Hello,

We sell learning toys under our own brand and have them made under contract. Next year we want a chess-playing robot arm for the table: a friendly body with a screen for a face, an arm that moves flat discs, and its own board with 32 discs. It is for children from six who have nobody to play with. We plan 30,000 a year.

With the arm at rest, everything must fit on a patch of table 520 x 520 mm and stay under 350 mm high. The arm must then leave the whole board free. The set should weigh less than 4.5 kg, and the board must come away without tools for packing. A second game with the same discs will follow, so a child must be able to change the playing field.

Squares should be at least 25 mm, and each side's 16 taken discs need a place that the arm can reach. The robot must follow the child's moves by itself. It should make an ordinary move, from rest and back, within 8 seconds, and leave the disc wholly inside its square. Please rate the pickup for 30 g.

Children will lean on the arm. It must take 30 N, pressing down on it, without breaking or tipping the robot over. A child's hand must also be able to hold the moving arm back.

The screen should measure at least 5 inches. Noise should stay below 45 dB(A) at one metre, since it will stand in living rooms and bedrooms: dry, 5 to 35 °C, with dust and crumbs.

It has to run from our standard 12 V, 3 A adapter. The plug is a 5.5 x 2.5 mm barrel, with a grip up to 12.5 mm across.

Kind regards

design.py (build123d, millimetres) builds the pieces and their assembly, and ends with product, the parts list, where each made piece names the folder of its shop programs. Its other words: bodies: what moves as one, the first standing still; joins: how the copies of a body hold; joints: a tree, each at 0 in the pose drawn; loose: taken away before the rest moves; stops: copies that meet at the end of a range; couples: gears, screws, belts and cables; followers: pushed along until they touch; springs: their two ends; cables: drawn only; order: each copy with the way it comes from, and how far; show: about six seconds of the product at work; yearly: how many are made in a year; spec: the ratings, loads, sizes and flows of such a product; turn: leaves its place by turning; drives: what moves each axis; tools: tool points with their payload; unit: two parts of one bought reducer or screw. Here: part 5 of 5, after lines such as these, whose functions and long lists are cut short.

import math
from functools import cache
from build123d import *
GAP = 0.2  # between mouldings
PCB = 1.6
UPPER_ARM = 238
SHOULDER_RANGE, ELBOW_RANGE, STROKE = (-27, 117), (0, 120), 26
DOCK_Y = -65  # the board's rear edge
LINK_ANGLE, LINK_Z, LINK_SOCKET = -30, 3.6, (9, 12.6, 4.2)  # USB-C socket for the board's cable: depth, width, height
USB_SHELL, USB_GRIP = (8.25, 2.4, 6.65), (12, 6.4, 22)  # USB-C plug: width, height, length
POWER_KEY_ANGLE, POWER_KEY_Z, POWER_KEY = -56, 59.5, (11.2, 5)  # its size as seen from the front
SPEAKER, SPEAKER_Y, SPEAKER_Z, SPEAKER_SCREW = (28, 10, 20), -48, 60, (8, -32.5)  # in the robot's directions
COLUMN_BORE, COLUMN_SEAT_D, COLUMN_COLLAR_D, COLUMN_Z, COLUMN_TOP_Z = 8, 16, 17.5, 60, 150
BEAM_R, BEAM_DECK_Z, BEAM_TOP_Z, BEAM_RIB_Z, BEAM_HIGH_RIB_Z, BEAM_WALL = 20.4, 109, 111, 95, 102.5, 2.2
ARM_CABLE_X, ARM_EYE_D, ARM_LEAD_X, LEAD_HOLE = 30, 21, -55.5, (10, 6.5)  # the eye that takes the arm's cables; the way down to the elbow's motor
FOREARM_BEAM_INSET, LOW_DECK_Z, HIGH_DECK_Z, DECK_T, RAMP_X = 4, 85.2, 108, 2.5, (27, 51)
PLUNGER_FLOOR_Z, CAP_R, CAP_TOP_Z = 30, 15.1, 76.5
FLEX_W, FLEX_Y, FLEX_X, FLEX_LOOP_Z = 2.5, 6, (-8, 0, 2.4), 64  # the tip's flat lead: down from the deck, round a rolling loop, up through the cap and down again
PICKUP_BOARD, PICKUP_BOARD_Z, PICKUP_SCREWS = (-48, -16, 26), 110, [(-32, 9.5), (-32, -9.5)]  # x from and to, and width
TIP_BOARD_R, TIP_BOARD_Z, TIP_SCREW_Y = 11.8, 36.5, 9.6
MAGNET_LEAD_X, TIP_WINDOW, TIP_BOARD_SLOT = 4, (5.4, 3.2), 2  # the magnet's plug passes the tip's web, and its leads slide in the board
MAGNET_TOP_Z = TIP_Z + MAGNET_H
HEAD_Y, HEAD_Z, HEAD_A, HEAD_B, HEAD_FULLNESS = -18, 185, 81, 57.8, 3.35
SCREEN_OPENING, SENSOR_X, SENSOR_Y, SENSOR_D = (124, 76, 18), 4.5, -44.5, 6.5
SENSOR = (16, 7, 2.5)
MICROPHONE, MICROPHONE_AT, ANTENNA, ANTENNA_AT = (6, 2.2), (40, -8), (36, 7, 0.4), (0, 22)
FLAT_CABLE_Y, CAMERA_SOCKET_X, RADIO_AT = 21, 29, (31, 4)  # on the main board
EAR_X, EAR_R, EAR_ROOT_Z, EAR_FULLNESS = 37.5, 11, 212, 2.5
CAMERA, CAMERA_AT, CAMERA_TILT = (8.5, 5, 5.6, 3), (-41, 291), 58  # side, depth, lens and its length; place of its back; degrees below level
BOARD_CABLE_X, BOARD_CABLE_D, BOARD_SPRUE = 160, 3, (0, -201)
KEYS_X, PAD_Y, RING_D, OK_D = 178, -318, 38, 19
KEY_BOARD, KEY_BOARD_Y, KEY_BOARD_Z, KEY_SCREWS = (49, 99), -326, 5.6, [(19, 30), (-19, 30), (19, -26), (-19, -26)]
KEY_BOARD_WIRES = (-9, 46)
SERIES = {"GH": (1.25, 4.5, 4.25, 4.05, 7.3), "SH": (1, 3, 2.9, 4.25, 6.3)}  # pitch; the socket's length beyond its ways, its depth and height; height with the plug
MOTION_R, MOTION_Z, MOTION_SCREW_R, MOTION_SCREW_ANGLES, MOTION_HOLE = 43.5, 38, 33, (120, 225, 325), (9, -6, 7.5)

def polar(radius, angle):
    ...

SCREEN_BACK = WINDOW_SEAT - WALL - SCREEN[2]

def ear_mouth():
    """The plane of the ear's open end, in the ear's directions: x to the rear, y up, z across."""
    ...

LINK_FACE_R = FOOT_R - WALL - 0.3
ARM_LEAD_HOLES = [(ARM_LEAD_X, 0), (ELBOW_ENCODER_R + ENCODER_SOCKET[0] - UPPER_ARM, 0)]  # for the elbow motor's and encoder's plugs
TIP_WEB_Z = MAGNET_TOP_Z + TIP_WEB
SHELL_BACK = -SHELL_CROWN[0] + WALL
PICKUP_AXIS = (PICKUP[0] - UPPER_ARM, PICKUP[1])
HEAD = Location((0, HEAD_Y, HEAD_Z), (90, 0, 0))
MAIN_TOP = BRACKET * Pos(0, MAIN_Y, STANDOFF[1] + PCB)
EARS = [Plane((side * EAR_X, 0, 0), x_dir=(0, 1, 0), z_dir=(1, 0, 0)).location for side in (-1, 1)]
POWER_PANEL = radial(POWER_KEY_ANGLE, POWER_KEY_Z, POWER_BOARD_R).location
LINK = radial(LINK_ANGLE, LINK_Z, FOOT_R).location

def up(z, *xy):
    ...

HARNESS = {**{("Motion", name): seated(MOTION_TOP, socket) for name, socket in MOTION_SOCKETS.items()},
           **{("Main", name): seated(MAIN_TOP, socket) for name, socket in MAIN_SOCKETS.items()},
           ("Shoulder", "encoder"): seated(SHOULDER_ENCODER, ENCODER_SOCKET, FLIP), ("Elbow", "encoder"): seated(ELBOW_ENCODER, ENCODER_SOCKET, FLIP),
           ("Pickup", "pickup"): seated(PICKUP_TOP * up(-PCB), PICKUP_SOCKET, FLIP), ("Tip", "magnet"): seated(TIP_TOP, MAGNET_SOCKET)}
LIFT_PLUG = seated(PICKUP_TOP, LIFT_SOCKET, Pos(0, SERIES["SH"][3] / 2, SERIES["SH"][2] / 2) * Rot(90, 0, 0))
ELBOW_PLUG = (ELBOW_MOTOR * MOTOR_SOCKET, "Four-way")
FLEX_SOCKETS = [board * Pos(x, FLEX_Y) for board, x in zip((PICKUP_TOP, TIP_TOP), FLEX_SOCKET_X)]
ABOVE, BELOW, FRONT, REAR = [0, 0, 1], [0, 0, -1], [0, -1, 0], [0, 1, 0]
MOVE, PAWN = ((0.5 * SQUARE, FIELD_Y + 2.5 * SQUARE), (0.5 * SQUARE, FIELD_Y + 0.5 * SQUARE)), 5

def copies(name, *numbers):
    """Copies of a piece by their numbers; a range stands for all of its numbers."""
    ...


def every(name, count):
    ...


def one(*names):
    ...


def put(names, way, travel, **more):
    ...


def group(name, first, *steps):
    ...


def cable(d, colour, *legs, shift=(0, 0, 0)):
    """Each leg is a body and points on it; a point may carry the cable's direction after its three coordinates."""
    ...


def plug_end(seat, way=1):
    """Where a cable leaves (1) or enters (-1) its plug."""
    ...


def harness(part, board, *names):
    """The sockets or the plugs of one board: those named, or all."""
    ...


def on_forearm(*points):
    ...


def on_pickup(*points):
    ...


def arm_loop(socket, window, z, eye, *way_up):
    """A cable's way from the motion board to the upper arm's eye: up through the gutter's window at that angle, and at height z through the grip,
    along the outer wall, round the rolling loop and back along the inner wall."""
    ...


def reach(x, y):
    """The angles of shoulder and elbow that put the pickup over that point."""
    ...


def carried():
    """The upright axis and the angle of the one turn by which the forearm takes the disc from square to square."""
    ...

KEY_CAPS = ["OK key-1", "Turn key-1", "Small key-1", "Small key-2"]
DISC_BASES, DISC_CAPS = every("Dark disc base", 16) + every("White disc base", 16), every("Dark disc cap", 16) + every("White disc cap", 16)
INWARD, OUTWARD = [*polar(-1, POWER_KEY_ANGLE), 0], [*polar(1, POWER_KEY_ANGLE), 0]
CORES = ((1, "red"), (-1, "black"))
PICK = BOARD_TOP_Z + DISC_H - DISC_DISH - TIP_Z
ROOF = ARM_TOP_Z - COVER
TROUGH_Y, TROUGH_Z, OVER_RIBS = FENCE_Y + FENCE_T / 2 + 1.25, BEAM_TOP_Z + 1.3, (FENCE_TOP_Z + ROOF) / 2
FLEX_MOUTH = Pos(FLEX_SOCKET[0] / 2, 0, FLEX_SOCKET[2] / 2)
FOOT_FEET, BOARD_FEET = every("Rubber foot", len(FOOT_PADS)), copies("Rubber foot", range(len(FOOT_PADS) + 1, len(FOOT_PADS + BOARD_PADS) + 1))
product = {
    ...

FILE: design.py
    # Rails
    #   12 V, 3 A: adapter, barrel socket, fuse, surge diode, reverse-polarity switch and power switch on the motion board; it feeds the stepper drivers
    #   12 V, 1 A for the head cable and 12 V, 0.25 A for the magnet: from that rail, each through a resettable fuse
    #   3.3 V, 0.3 A: step-down converter on the motion board, for its controller; through a 0.1 A resettable fuse for both encoders, the home switch and the power key's lamp
    #   5 V, 0.1 A: current-limited regulator and blocking diode on the motion board, for the game board; a charger in the USB-C socket feeds nothing back
    #   5 V, 1 A, 3.3 V, 1 A, 1.8 V, 0.3 A, 1.35 V, 0.5 A and 1.2 V, 2 A: converters on the main board, for amplifier, screen, cameras, radio, flash, memory and processor
    # Loads and inputs
    #   shoulder motor, 1 A a phase: TMC2226 on the motion board, shoulder motor lead
    #   elbow motor, 0.6 A a phase: TMC2226 on the motion board, elbow motor lead
    #   lift motor, 0.3 A a phase: TMC2226 on the motion board, pickup cable, pickup board, lift motor lead
    #   electromagnet, 0.17 A while it carries: transistor and diode on the motion board, pickup cable, tip lead, magnet leads
    #   shoulder and elbow encoders (two TMAG5273 each): an I2C bus of the motion controller and a lead each
    #   home switch and tip switch: inputs of the motion controller, pickup cable (and tip lead)
    #   power key: closes the power switch, which the controller then holds or lets go; it is also the stop, and sets a latch that disables the drivers; power key lead
    #   board keys and light ring: one resistor ladder and one output, each behind a resistor and a clamp; board cable, USB-C plug, link lead
    #   speaker, 3 W: amplifier on the main board, speaker lead through the column
    #   screen, cameras, proximity sensor, microphone, antenna: main board, one flat cable or lead each
    #   the motors stand on a third of their current; there are no brakes and no fan
    # Cores are 0.76 over their insulation in GH plugs, and 0.45 (AWG 32) in SH plugs
    "cables": [
        cable(2.4, "black", ("body", plug_end(HARNESS["Motion", "head"]), (1.4, 0, COLUMN_Z, *ABOVE), (1.4, 0, COLUMN_TOP_Z + 1, *ABOVE), (0.8, -10, 161, *FRONT),
                             plug_end(HARNESS["Main", "head"], -1))),  # head cable
        cable(1.6, "red", ("body", (-4, SPEAKER_Y + SPEAKER[1], 52, *REAR), (-3, -11, 51, *REAR), (-2, -1, COLUMN_Z, *ABOVE), (-2, -1, COLUMN_TOP_Z + 1, *ABOVE), (-8, -9, 160),
                           plug_end(HARNESS["Main", "speaker"], -1))),  # speaker lead
        cable(2, "black", ("body", plug_end(HARNESS["Motion", "shoulder motor"]), (-40, 6, 59), (-45, 2, 70, *ABOVE), (-40.5, 8.5, 82), (-29.9, 16.8, 83, *polar(1, 30), 0))),  # shoulder motor lead
        cable(1.6, "grey", ("body", plug_end(HARNESS["Motion", "shoulder encoder"]), (42, -5, 57), (47, -3, 68, *ABOVE), (39, -2, 75.5, -1, 0, 0), (27, -8.5, 74.2, -0.7, -0.7, 0),
                            plug_end(HARNESS["Shoulder", "encoder"], -1))),  # shoulder encoder lead
        *[cable(0.9, colour, ("body", plug_end(HARNESS["Motion", "power key"]), (*(POWER_PANEL * Pos(0, -3.5, -PCB)).position, *OUTWARD)), shift=polar(side * SERIES["GH"][0], POWER_KEY_ANGLE + 90))
          for side, colour in (*CORES, (0, "yellow"))],  # power key leads
        cable(2, "grey", ("body", (*polar(LINK_FACE_R - LINK_SOCKET[0], LINK_ANGLE), LINK_Z, *polar(-1, LINK_ANGLE), 0), (*polar(47, LINK_ANGLE), 10.4, *polar(-1, LINK_ANGLE), 0.1),
                          (*polar(22, LINK_ANGLE - 4), 11.5, *polar(-1, LINK_ANGLE), 0), (*MOTION_HOLE[:2], 23, *ABOVE), (*MOTION_HOLE[:2], 47, *ABOVE), (16.8, -6.5, 54.7, 1, 0, 0),
                          plug_end(HARNESS["Motion", "link"], -1))),  # link lead
        cable(2, "black", *arm_loop("elbow motor", 62, 94.6, (-2.4, 0), (31, 12, 60), (23, 28, 70)),
              ("upper arm", (23, 4.5, OVER_RIBS, -0.7, 0.7, 0), (0, 17.5, OVER_RIBS, -1, 0, 0), (-34, 8.5, OVER_RIBS, -1, -0.35, 0), (ARM_LEAD_X + 6.8, 2, OVER_RIBS, -1, -0.3, 0),
               (*ARM_LEAD_HOLES[0], BEAM_TOP_Z + 1, *BELOW), (*ARM_LEAD_HOLES[0], BEAM_HIGH_RIB_Z, *BELOW), plug_end(ELBOW_PLUG, -1))),  # elbow motor lead
        cable(1.6, "grey", *arm_loop("elbow encoder", 59, 92.7, (1, 2.6), (36, 14, 58), (26, 29, 69)),
              ("upper arm", (28, 8.5, 117.5, -0.5, 0.85, 0), (14, 19.5, 115), (-4, TROUGH_Y, TROUGH_Z, -1, 0, 0), (-100, TROUGH_Y, TROUGH_Z, -1, 0, 0), (-205, TROUGH_Y, TROUGH_Z, -1, 0, 0),
               (-214, 14, 115), (ARM_LEAD_HOLES[1][0], 5.5, 118.3, *FRONT), plug_end(HARNESS["Elbow", "encoder"], -1))),  # elbow encoder lead
        cable(2.2, "black", *arm_loop("pickup", 56, 90.7, (1, -2.4), (25.5, 28, 60)),
              ("upper arm", (27, -8.5, ROOF - 1.3, -0.55, -0.83, 0), (13, -19.5, 115.5), (-6, -TROUGH_Y, TROUGH_Z, -1, 0, 0), (-100, -TROUGH_Y, TROUGH_Z, -1, 0, 0), (-205, -TROUGH_Y, TROUGH_Z, -1, 0, 0),
               (-220, -13, 116), (4.5 - UPPER_ARM, -3, ROOF - 1.3, -0.83, 0.55, 0), (-1.5 - UPPER_ARM, 1, 111.7, *BELOW), (-UPPER_ARM, 0, 96, *BELOW)),
              ("forearm", *on_forearm((-0.5, 1, 80.3, *BELOW), (2.8, -5.3, 73.2, 0.46, -0.89, 0), (12, -22, 74.5), (27, -37, 78), (45, -46, 89), (62, -50.5, 99), (85, -52, 101),
                                      (108, -51, 97), (123.5, -45.5, 96, 1, 0.2, 0)), plug_end(HARNESS["Pickup", "pickup"], -1))),  # pickup cable, ten cores
        cable(1.4, "grey", ("forearm", *on_pickup((5.3, -5.3, 116, 0.5, -0.85, 0), (1, -13.5, 116, -1, 0, 0), (-10, -10, 114.3)), plug_end(LIFT_PLUG, -1))),  # lift motor lead
        cable(0.2, "orange", ("forearm", (*(FLEX_SOCKETS[0] * FLEX_MOUTH).position, 1, 0, 0),
                              *on_pickup((FLEX_X[0] - 3, FLEX_Y, PICKUP_BOARD_Z + PCB + 0.5, 1, 0, 0), (FLEX_X[0], FLEX_Y, HIGH_DECK_Z + 1, *BELOW), (FLEX_X[0], FLEX_Y, HIGH_DECK_Z - DECK_T, *BELOW))),
              ("lift", *on_pickup((FLEX_X[0], FLEX_Y, FLEX_LOOP_Z + 4, *BELOW), (sum(FLEX_X[:2]) / 2, FLEX_Y, FLEX_LOOP_Z, 1, 0, 0), (FLEX_X[1], FLEX_Y, FLEX_LOOP_Z + 4, *ABOVE),
                                  (FLEX_X[1], FLEX_Y, CAP_TOP_Z, *ABOVE), (sum(FLEX_X[1:]) / 2, FLEX_Y, CAP_TOP_Z + 1.2, 1, 0, 0), (FLEX_X[2], FLEX_Y, CAP_TOP_Z, *BELOW),
                                  (FLEX_X[2], FLEX_Y, TIP_BOARD_Z + 7, *BELOW)), (*(FLEX_SOCKETS[1] * FLEX_MOUTH).position, -1, 0, 0))),  # tip lead: a flexible circuit of four tracks, 2.5 wide
        *[cable(0.5, colour, ("tip", *on_pickup((MAGNET_LEAD_X, 0, MAGNET_TOP_Z, *ABOVE), (MAGNET_LEAD_X, 0, TIP_WEB_Z, *ABOVE))),
                ("lift", *on_pickup((MAGNET_LEAD_X, 0, TIP_BOARD_Z + PCB, *ABOVE), (MAGNET_LEAD_X, 1, 54, *ABOVE), (5, -2.8, 58, 0.25, -1, 0), (6, -6.5, 54, *BELOW)),
                 plug_end(HARNESS["Tip", "magnet"], -1)), shift=(side * 0.3, side * 0.3)) for side, colour in CORES],  # magnet leads: they slide in the board's slot, into a loop above it
        cable(0.3, "orange", ("body", (0, HEAD_Y - SCREEN_BACK, 220, *REAR), (0, -33, 217), (0, -30.3, 206, *BELOW))),  # screen's flat cable
        *[cable(0.3, "orange", ("body", (side * EAR_X, *CAMERA_AT, 0, *polar(1, CAMERA_TILT)), (side * EAR_X, -33, 289), (side * EAR_X, -23, 268), (side * EAR_X, -24, 230, *BELOW),
                                (side * EAR_X, -24, EAR_ROOT_Z, *BELOW), (side * 31, -30.3, 204, *BELOW))) for side in (1, -1)],  # cameras' flat cables
        cable(1.4, "grey", ("body", (SENSOR[0] / 2, -44.3, HEAD_Z + SENSOR_Y, 1, 0, 0), (21, -44, 141, 1, 0, 0), (28, -37, 143, 0, 1, 0.3), (23, -21, 149), (16, -17.5, 157),
                            plug_end(HARNESS["Main", "sensor"], -1))),  # proximity sensor lead
        cable(1.6, "grey", ("body", (*(HEAD * up(SHELL_BACK + MICROPHONE[1], *MICROPHONE_AT)).position, *FRONT), (43, 27, 182), (52, 17, 200), (60, 4, 203), (67, -4, 185), (62, 2, 163),
                            (48, 12, 156), (33, 4, 159), plug_end(HARNESS["Main", "microphone"], -1))),  # microphone lead, long enough to be plugged in with the shell 90 away
        cable(1.1, "black", ("body", (*(HEAD * up(SHELL_BACK + ANTENNA[2], *ANTENNA_AT)).position, *FRONT), (-8, 28, 204), (-30, 24, 180), (-48, 14, 160), (-64, 2, 172), (-62, -2, 198),
                             (-48, 2, 207), (-38, -8, 196), (*(MAIN_TOP * Pos(*RADIO_AT) * Pos(6, 4, 3.2)).position, *FRONT))),  # antenna lead, likewise

        cable(BOARD_CABLE_D, "white", ("body", (KEYS_X + KEY_BOARD_WIRES[0], KEY_BOARD_Y + KEY_BOARD_WIRES[1], KEY_BOARD_Z - BOARD_CABLE_D / 2, *REAR), (BOARD_CABLE_X, -255, 3, *REAR), (BOARD_CABLE_X, DOCK_Y + 2, 3, *REAR),
                                       (149, -51, 1.8, -1, 0, 0), (112, -60, 2, -1, 0, 0), (*(LINK * up(GAP + USB_GRIP[2])).position, *polar(-1, LINK_ANGLE), 0))),  # board cable, four cores
    ],
    "order": [
        {"put": one("Foot cover")},
        put("Link socket-1", BELOW, 12),
        put("Base plate-1", BELOW, 22),
        put(every("Foot screw", 4), BELOW, 20),
        put("Bowl-1", ABOVE, 20),
        put(every("Bowl screw", 3), ABOVE, 60),
        {"put": ["Power key-1"], "path": [[0, 5, 0], [0, 0, 20]]},
        group("motion board", "Motion board-1", put(harness("socket", "Motion") + one("Power socket", "Power socket contacts"), ABOVE, 12)),
        put("@motion board", ABOVE, 40),
        put(every("Motion board screw", 3), ABOVE, 45),
        group("power key board", "Power key board-1", put(["Switch-9", "Switch button-9"], OUTWARD, 8)),
        put("@power key board", ABOVE, 20),
        # The head's and the arm's cables have a plug at each end. Their far plugs are threaded through column, gutter, eye and elbow pin as these arrive.
        put(harness("plug", "Motion", "head", "link", "power key", "pickup", "elbow motor", "elbow encoder"), ABOVE, 30),
        group("shoulder encoder", "Encoder board-1", put(harness("socket", "Shoulder"), BELOW, 8), put(harness("plug", "Shoulder"), BELOW, 8)),
        group("frame", "Body frame-1",
              put("Column dowel-1", REAR, 50),
              put("Column-1", ABOVE, 35),
              put(["Countershaft bearing-1", "Countershaft bearing ring-1"], BELOW, 55),
              put(["Countershaft bearing-2", "Countershaft bearing ring-2"], ABOVE, 10),
              put("Shoulder countershaft-1", ABOVE, 50),
              put("Wide pinion-1", ABOVE, 14),
              put(one("Shoulder motor", "Shoulder rotor"), ABOVE, 45),
              put(every("Shoulder motor screw", 3), BELOW, 60),
              put("Pinion-1", BELOW, 55),
              put("Shoulder motor belt-1", BELOW, 55),
              put("Wheel-1", BELOW, 55),
              put("@shoulder encoder", ABOVE, 20),
              put(copies("Encoder screw", 1, 2), ABOVE, 20),
              put("Speaker-1", ABOVE, 45),
              put(every("Speaker screw", 2), ABOVE, 40)),
        put("@frame", ABOVE, 65),
        put(every("Leg screw", 3), BELOW, 28),
        put(FOOT_FEET, BELOW, 5),
        put(harness("plug", "Motion", "shoulder motor", "shoulder encoder"), ABOVE, 55),
        put("Lower band-1", ABOVE, 90),
        put(every("Band screw", 3), ABOVE, 25),
        group("tip board", "Tip board-1", put(one("Detector switch", "Detector plunger"), BELOW, 10), put([*harness("socket", "Tip"), "Flex socket-2"], ABOVE, 8)),
        group("tip", "Tip-1",
              put("Electromagnet-1", BELOW, 15),
              put("Magnet screw-1", ABOVE, 15),
              put("Tip spring-1", ABOVE, 10),
              put("@tip board", ABOVE, 10),
              put(harness("plug", "Tip"), ABOVE, 8)),
        group("plunger cap", "Plunger cap-1", put(every("Guide bush", 2) + one("Lift nut"), ABOVE, 22)),
        group("plunger", "Lower sleeve-1",
              put("@tip", ABOVE, 65),
              put(every("Tip board screw", 2), ABOVE, 48),
              put("@plunger cap", ABOVE, 14),
              put("Tip cap-1", BELOW, 6)),
        group("pickup board", "Pickup board-1", put(one("Home switch", "Lift motor socket", "Flex socket"), ABOVE, 6), put(harness("socket", "Pickup"), BELOW, 8)),
        group("forearm", "Forearm beam-1",
              put(["Elbow bearing-1", "Elbow bearing ring-1"], BELOW, 15),
              put(["Elbow bearing-2", "Elbow bearing ring-2"], ABOVE, 10),
              put(every("Guide rod", 2), BELOW, 20),
              put(one("Lift motor", "Lift screw"), ABOVE, 45),
              put(every("Lift motor screw", 2), ABOVE, 20),
              put("@pickup board", ABOVE, 12),
              put(every("Pickup board screw", 2), ABOVE, 15),
              {"put": one("Lift motor plug"), "path": [[4, 0, 0], [0, 0, 12]]},
              put("@plunger", BELOW, 25),
              put("Forearm shell-1", ABOVE, 55),
              put(every("Forearm shell screw", 2), BELOW, 40),
              put("Upper sleeve-1", BELOW, 90),
              put(every("Sleeve screw", 2), BELOW, 60),
              put("Elbow pulley-1", ABOVE, 35),
              put("Elbow belt-1", ABOVE, 35),
              put("Elbow flange-1", ABOVE, 25),
              put("Elbow magnet-1", ABOVE, 25),
              put("Bumper-1", REAR, 5)),
        group("elbow encoder", "Encoder board-2", put(harness("socket", "Elbow"), ABOVE, 8)),
        *[group(f"roller {k}", f"Eccentric-{k}", *[put([f"Roller-{n}", f"Roller ring-{n}"], way, 10) for n in (2 * k, 2 * k - 1)]) for k, way in ((1, BELOW), (2, ABOVE))],
        group("arm", "Upper arm beam-1",
              put("Shoulder flange-1", BELOW, 15),
              put("Shoulder belt-1", BELOW, 15),
              put("Shoulder pulley-1", BELOW, 15),
              put("Shoulder magnet-1", BELOW, 8),
              put(["Shoulder bearing-1", "Shoulder bearing ring-1", "Countershaft bearing-3", "Countershaft bearing ring-3"], BELOW, 20),
              put(["Shoulder bearing-2", "Shoulder bearing ring-2", "Countershaft bearing-4", "Countershaft bearing ring-4"], ABOVE, 15),
              put(one("Elbow pin", "Arm grommet"), ABOVE, 45),
              put("Cable liner bush-1", ABOVE, 45),
              put("Elbow countershaft-1", ABOVE, 30),
              put(one("Elbow motor", "Elbow rotor"), BELOW, 32),
              put(every("Elbow motor screw", 4), ABOVE, 15),
              put("Pinion-2", ABOVE, 12),
              put("Elbow motor belt-1", ABOVE, 12),
              put("Wheel-2", ABOVE, 12),
              put("@elbow encoder", BELOW, 25),
              put(copies("Encoder screw", 3, 4), BELOW, 25),
              put("Elbow wave washer-1", BELOW, 32),
              put("@forearm", BELOW, 50),
              put("Elbow circlip-1", BELOW, 15),
              put("Pinion-3", BELOW, 15),  # into the slack belt, in plain view; the roller then takes the slack up
              put("@roller 2", BELOW, 15),
              put("Eccentric screw-2", BELOW, 20)),
        put("@arm", ABOVE, 65),  # its slack belt drops over the wide pinion, in plain view
        put("@roller 1", FRONT, 40),
        put("Eccentric screw-1", ABOVE, 35),
        put("Shoulder wave washer-1", ABOVE, 32),
        put("Head spacer-1", ABOVE, 32),
        put(harness("plug", "Elbow"), ABOVE, 16),
        {"put": one("Elbow motor plug"), "path": [[4, 0, 0], [0, 0, -12], [0, 60, 0]]},
        put(harness("plug", "Pickup"), BELOW, 20),
        put("Upper arm shell-1", ABOVE, 65),
        put("Turret screw-1", ABOVE, 15),
        put(every("Arm shell screw", 2), BELOW, 35),
        put("Upper arm floor-1", BELOW, 12),  # with the elbow opened, which swings the forearm's heel out of the way
        put(every("Arm floor screw", 2), BELOW, 15),
        put("Forearm floor-1", BELOW, 30),
        put(every("Forearm floor screw", 3), BELOW, 15),
        group("main board", "Main board-1", put(harness("socket", "Main") + one("Processor"), REAR, 8), put("Thermal pad-1", REAR, 8), put("Heat sink-1", REAR, 8)),
        *[group(f"ear {k}", f"Left ear half-{k}", put(f"Camera-{k}", [1, 0, 0], 12), put(f"Right ear half-{k}", [1, 0, 0], 12),
                put(f"Ear window-{k}", (EARS[0] * ear_mouth().location).z_axis.direction, 6)) for k in (1, 2)],
        group("face", "Bezel-1", put("Face window-1", FRONT, 6), put(one("Screen", "Proximity sensor"), REAR, 35), put(every("Screen foam", 2), REAR, 30)),
        group("head frame", "Head bracket-1",
              put(every("Standoff", 4), FRONT, 12),
              put("Neck cap-1", BELOW, 10),
              put("Neck ring-1", BELOW, 15),
              put(every("Neck screw", 2), ABOVE, 20),
              put("@main board", REAR, 60),
              put(every("Main board screw", 4), REAR, 20)),
        put("@head frame", ABOVE, 32),
        put("Head nut-1", ABOVE, 18),
        put("@ear 1", ABOVE, 25),
        put("@ear 2", ABOVE, 25),
        put(copies("Ear screw", 1, 2), [-1, 0, 0], 30),
        put(copies("Ear screw", 3, 4), [1, 0, 0], 30),
        put("@face", FRONT, 50),
        put(every("Bezel screw", 4), REAR, 30),
        group("head shell", "Head shell-1", put(one("Microphone", "Antenna"), FRONT, 70)),
        put(harness("plug", "Main"), REAR, 12),  # with the shell held beside the head on its two long leads
        put("@head shell", REAR, 80),
        put(every("Head screw", 4), REAR, 70),
        group("key board", "Key board-1", put(every("Switch", 8) + every("Switch button", 8), ABOVE, 6)),
        group("game board", "Board base-1",
              put("Light ring-1", BELOW, 18),
              put("Direction ring-1", BELOW, 18),
              put(KEY_CAPS, BELOW, 18),
              put("@key board", BELOW, 18),
              put("Cable relief-1", BELOW, 8),
              put("Key cover-1", BELOW, 8),
              put(every("Key cover screw", 4), BELOW, 15),
              put(BOARD_FEET, BELOW, 5),
              put("Playing plate-1", ABOVE, 6)),
        put("@game board", ABOVE, 10),
        put("Link plug-1", [*polar(1, LINK_ANGLE), 0], 8),
        *[step for k, (base, cap) in enumerate(zip(DISC_BASES, DISC_CAPS), 1)
          for step in (group(f"disc {k}", base, put(f"Disc core-{k}", ABOVE, 5), put(cap, ABOVE, 9)), put(f"@disc {k}", ABOVE, 10))],
    ],
    "show": [
        {"move": {"lift": STROKE}, "seconds": 0.8},
        {"move": reach(*MOVE[0]), "seconds": 1.3},
        {"move": {"lift": PICK}, "seconds": 0.55},
        {"move": {"lift": STROKE, "pawn.slide": STROKE - PICK}, "seconds": 0.55},
        {"move": {**reach(*MOVE[1]), "pawn.turn": carried()[1]}, "seconds": 0.6},
        {"move": {"lift": PICK, "pawn.slide": 0}, "seconds": 0.55},
        {"move": {"lift": STROKE}, "seconds": 0.55},
        {"move": {"shoulder": 100, "elbow": 110}, "seconds": 1},
        {"move": {"shoulder": 0, "elbow": 0}, "seconds": 1.7},
    ],
    "spec": {"grams": 4000, "volts": 12, "watts": 36,
             "loads": [{"on": "Forearm beam-1", "newtons": 30, "way": BELOW, "at": [*PICKUP_AXIS, HIGH_DECK_Z]}]},  # a hand that leans on the arm
}
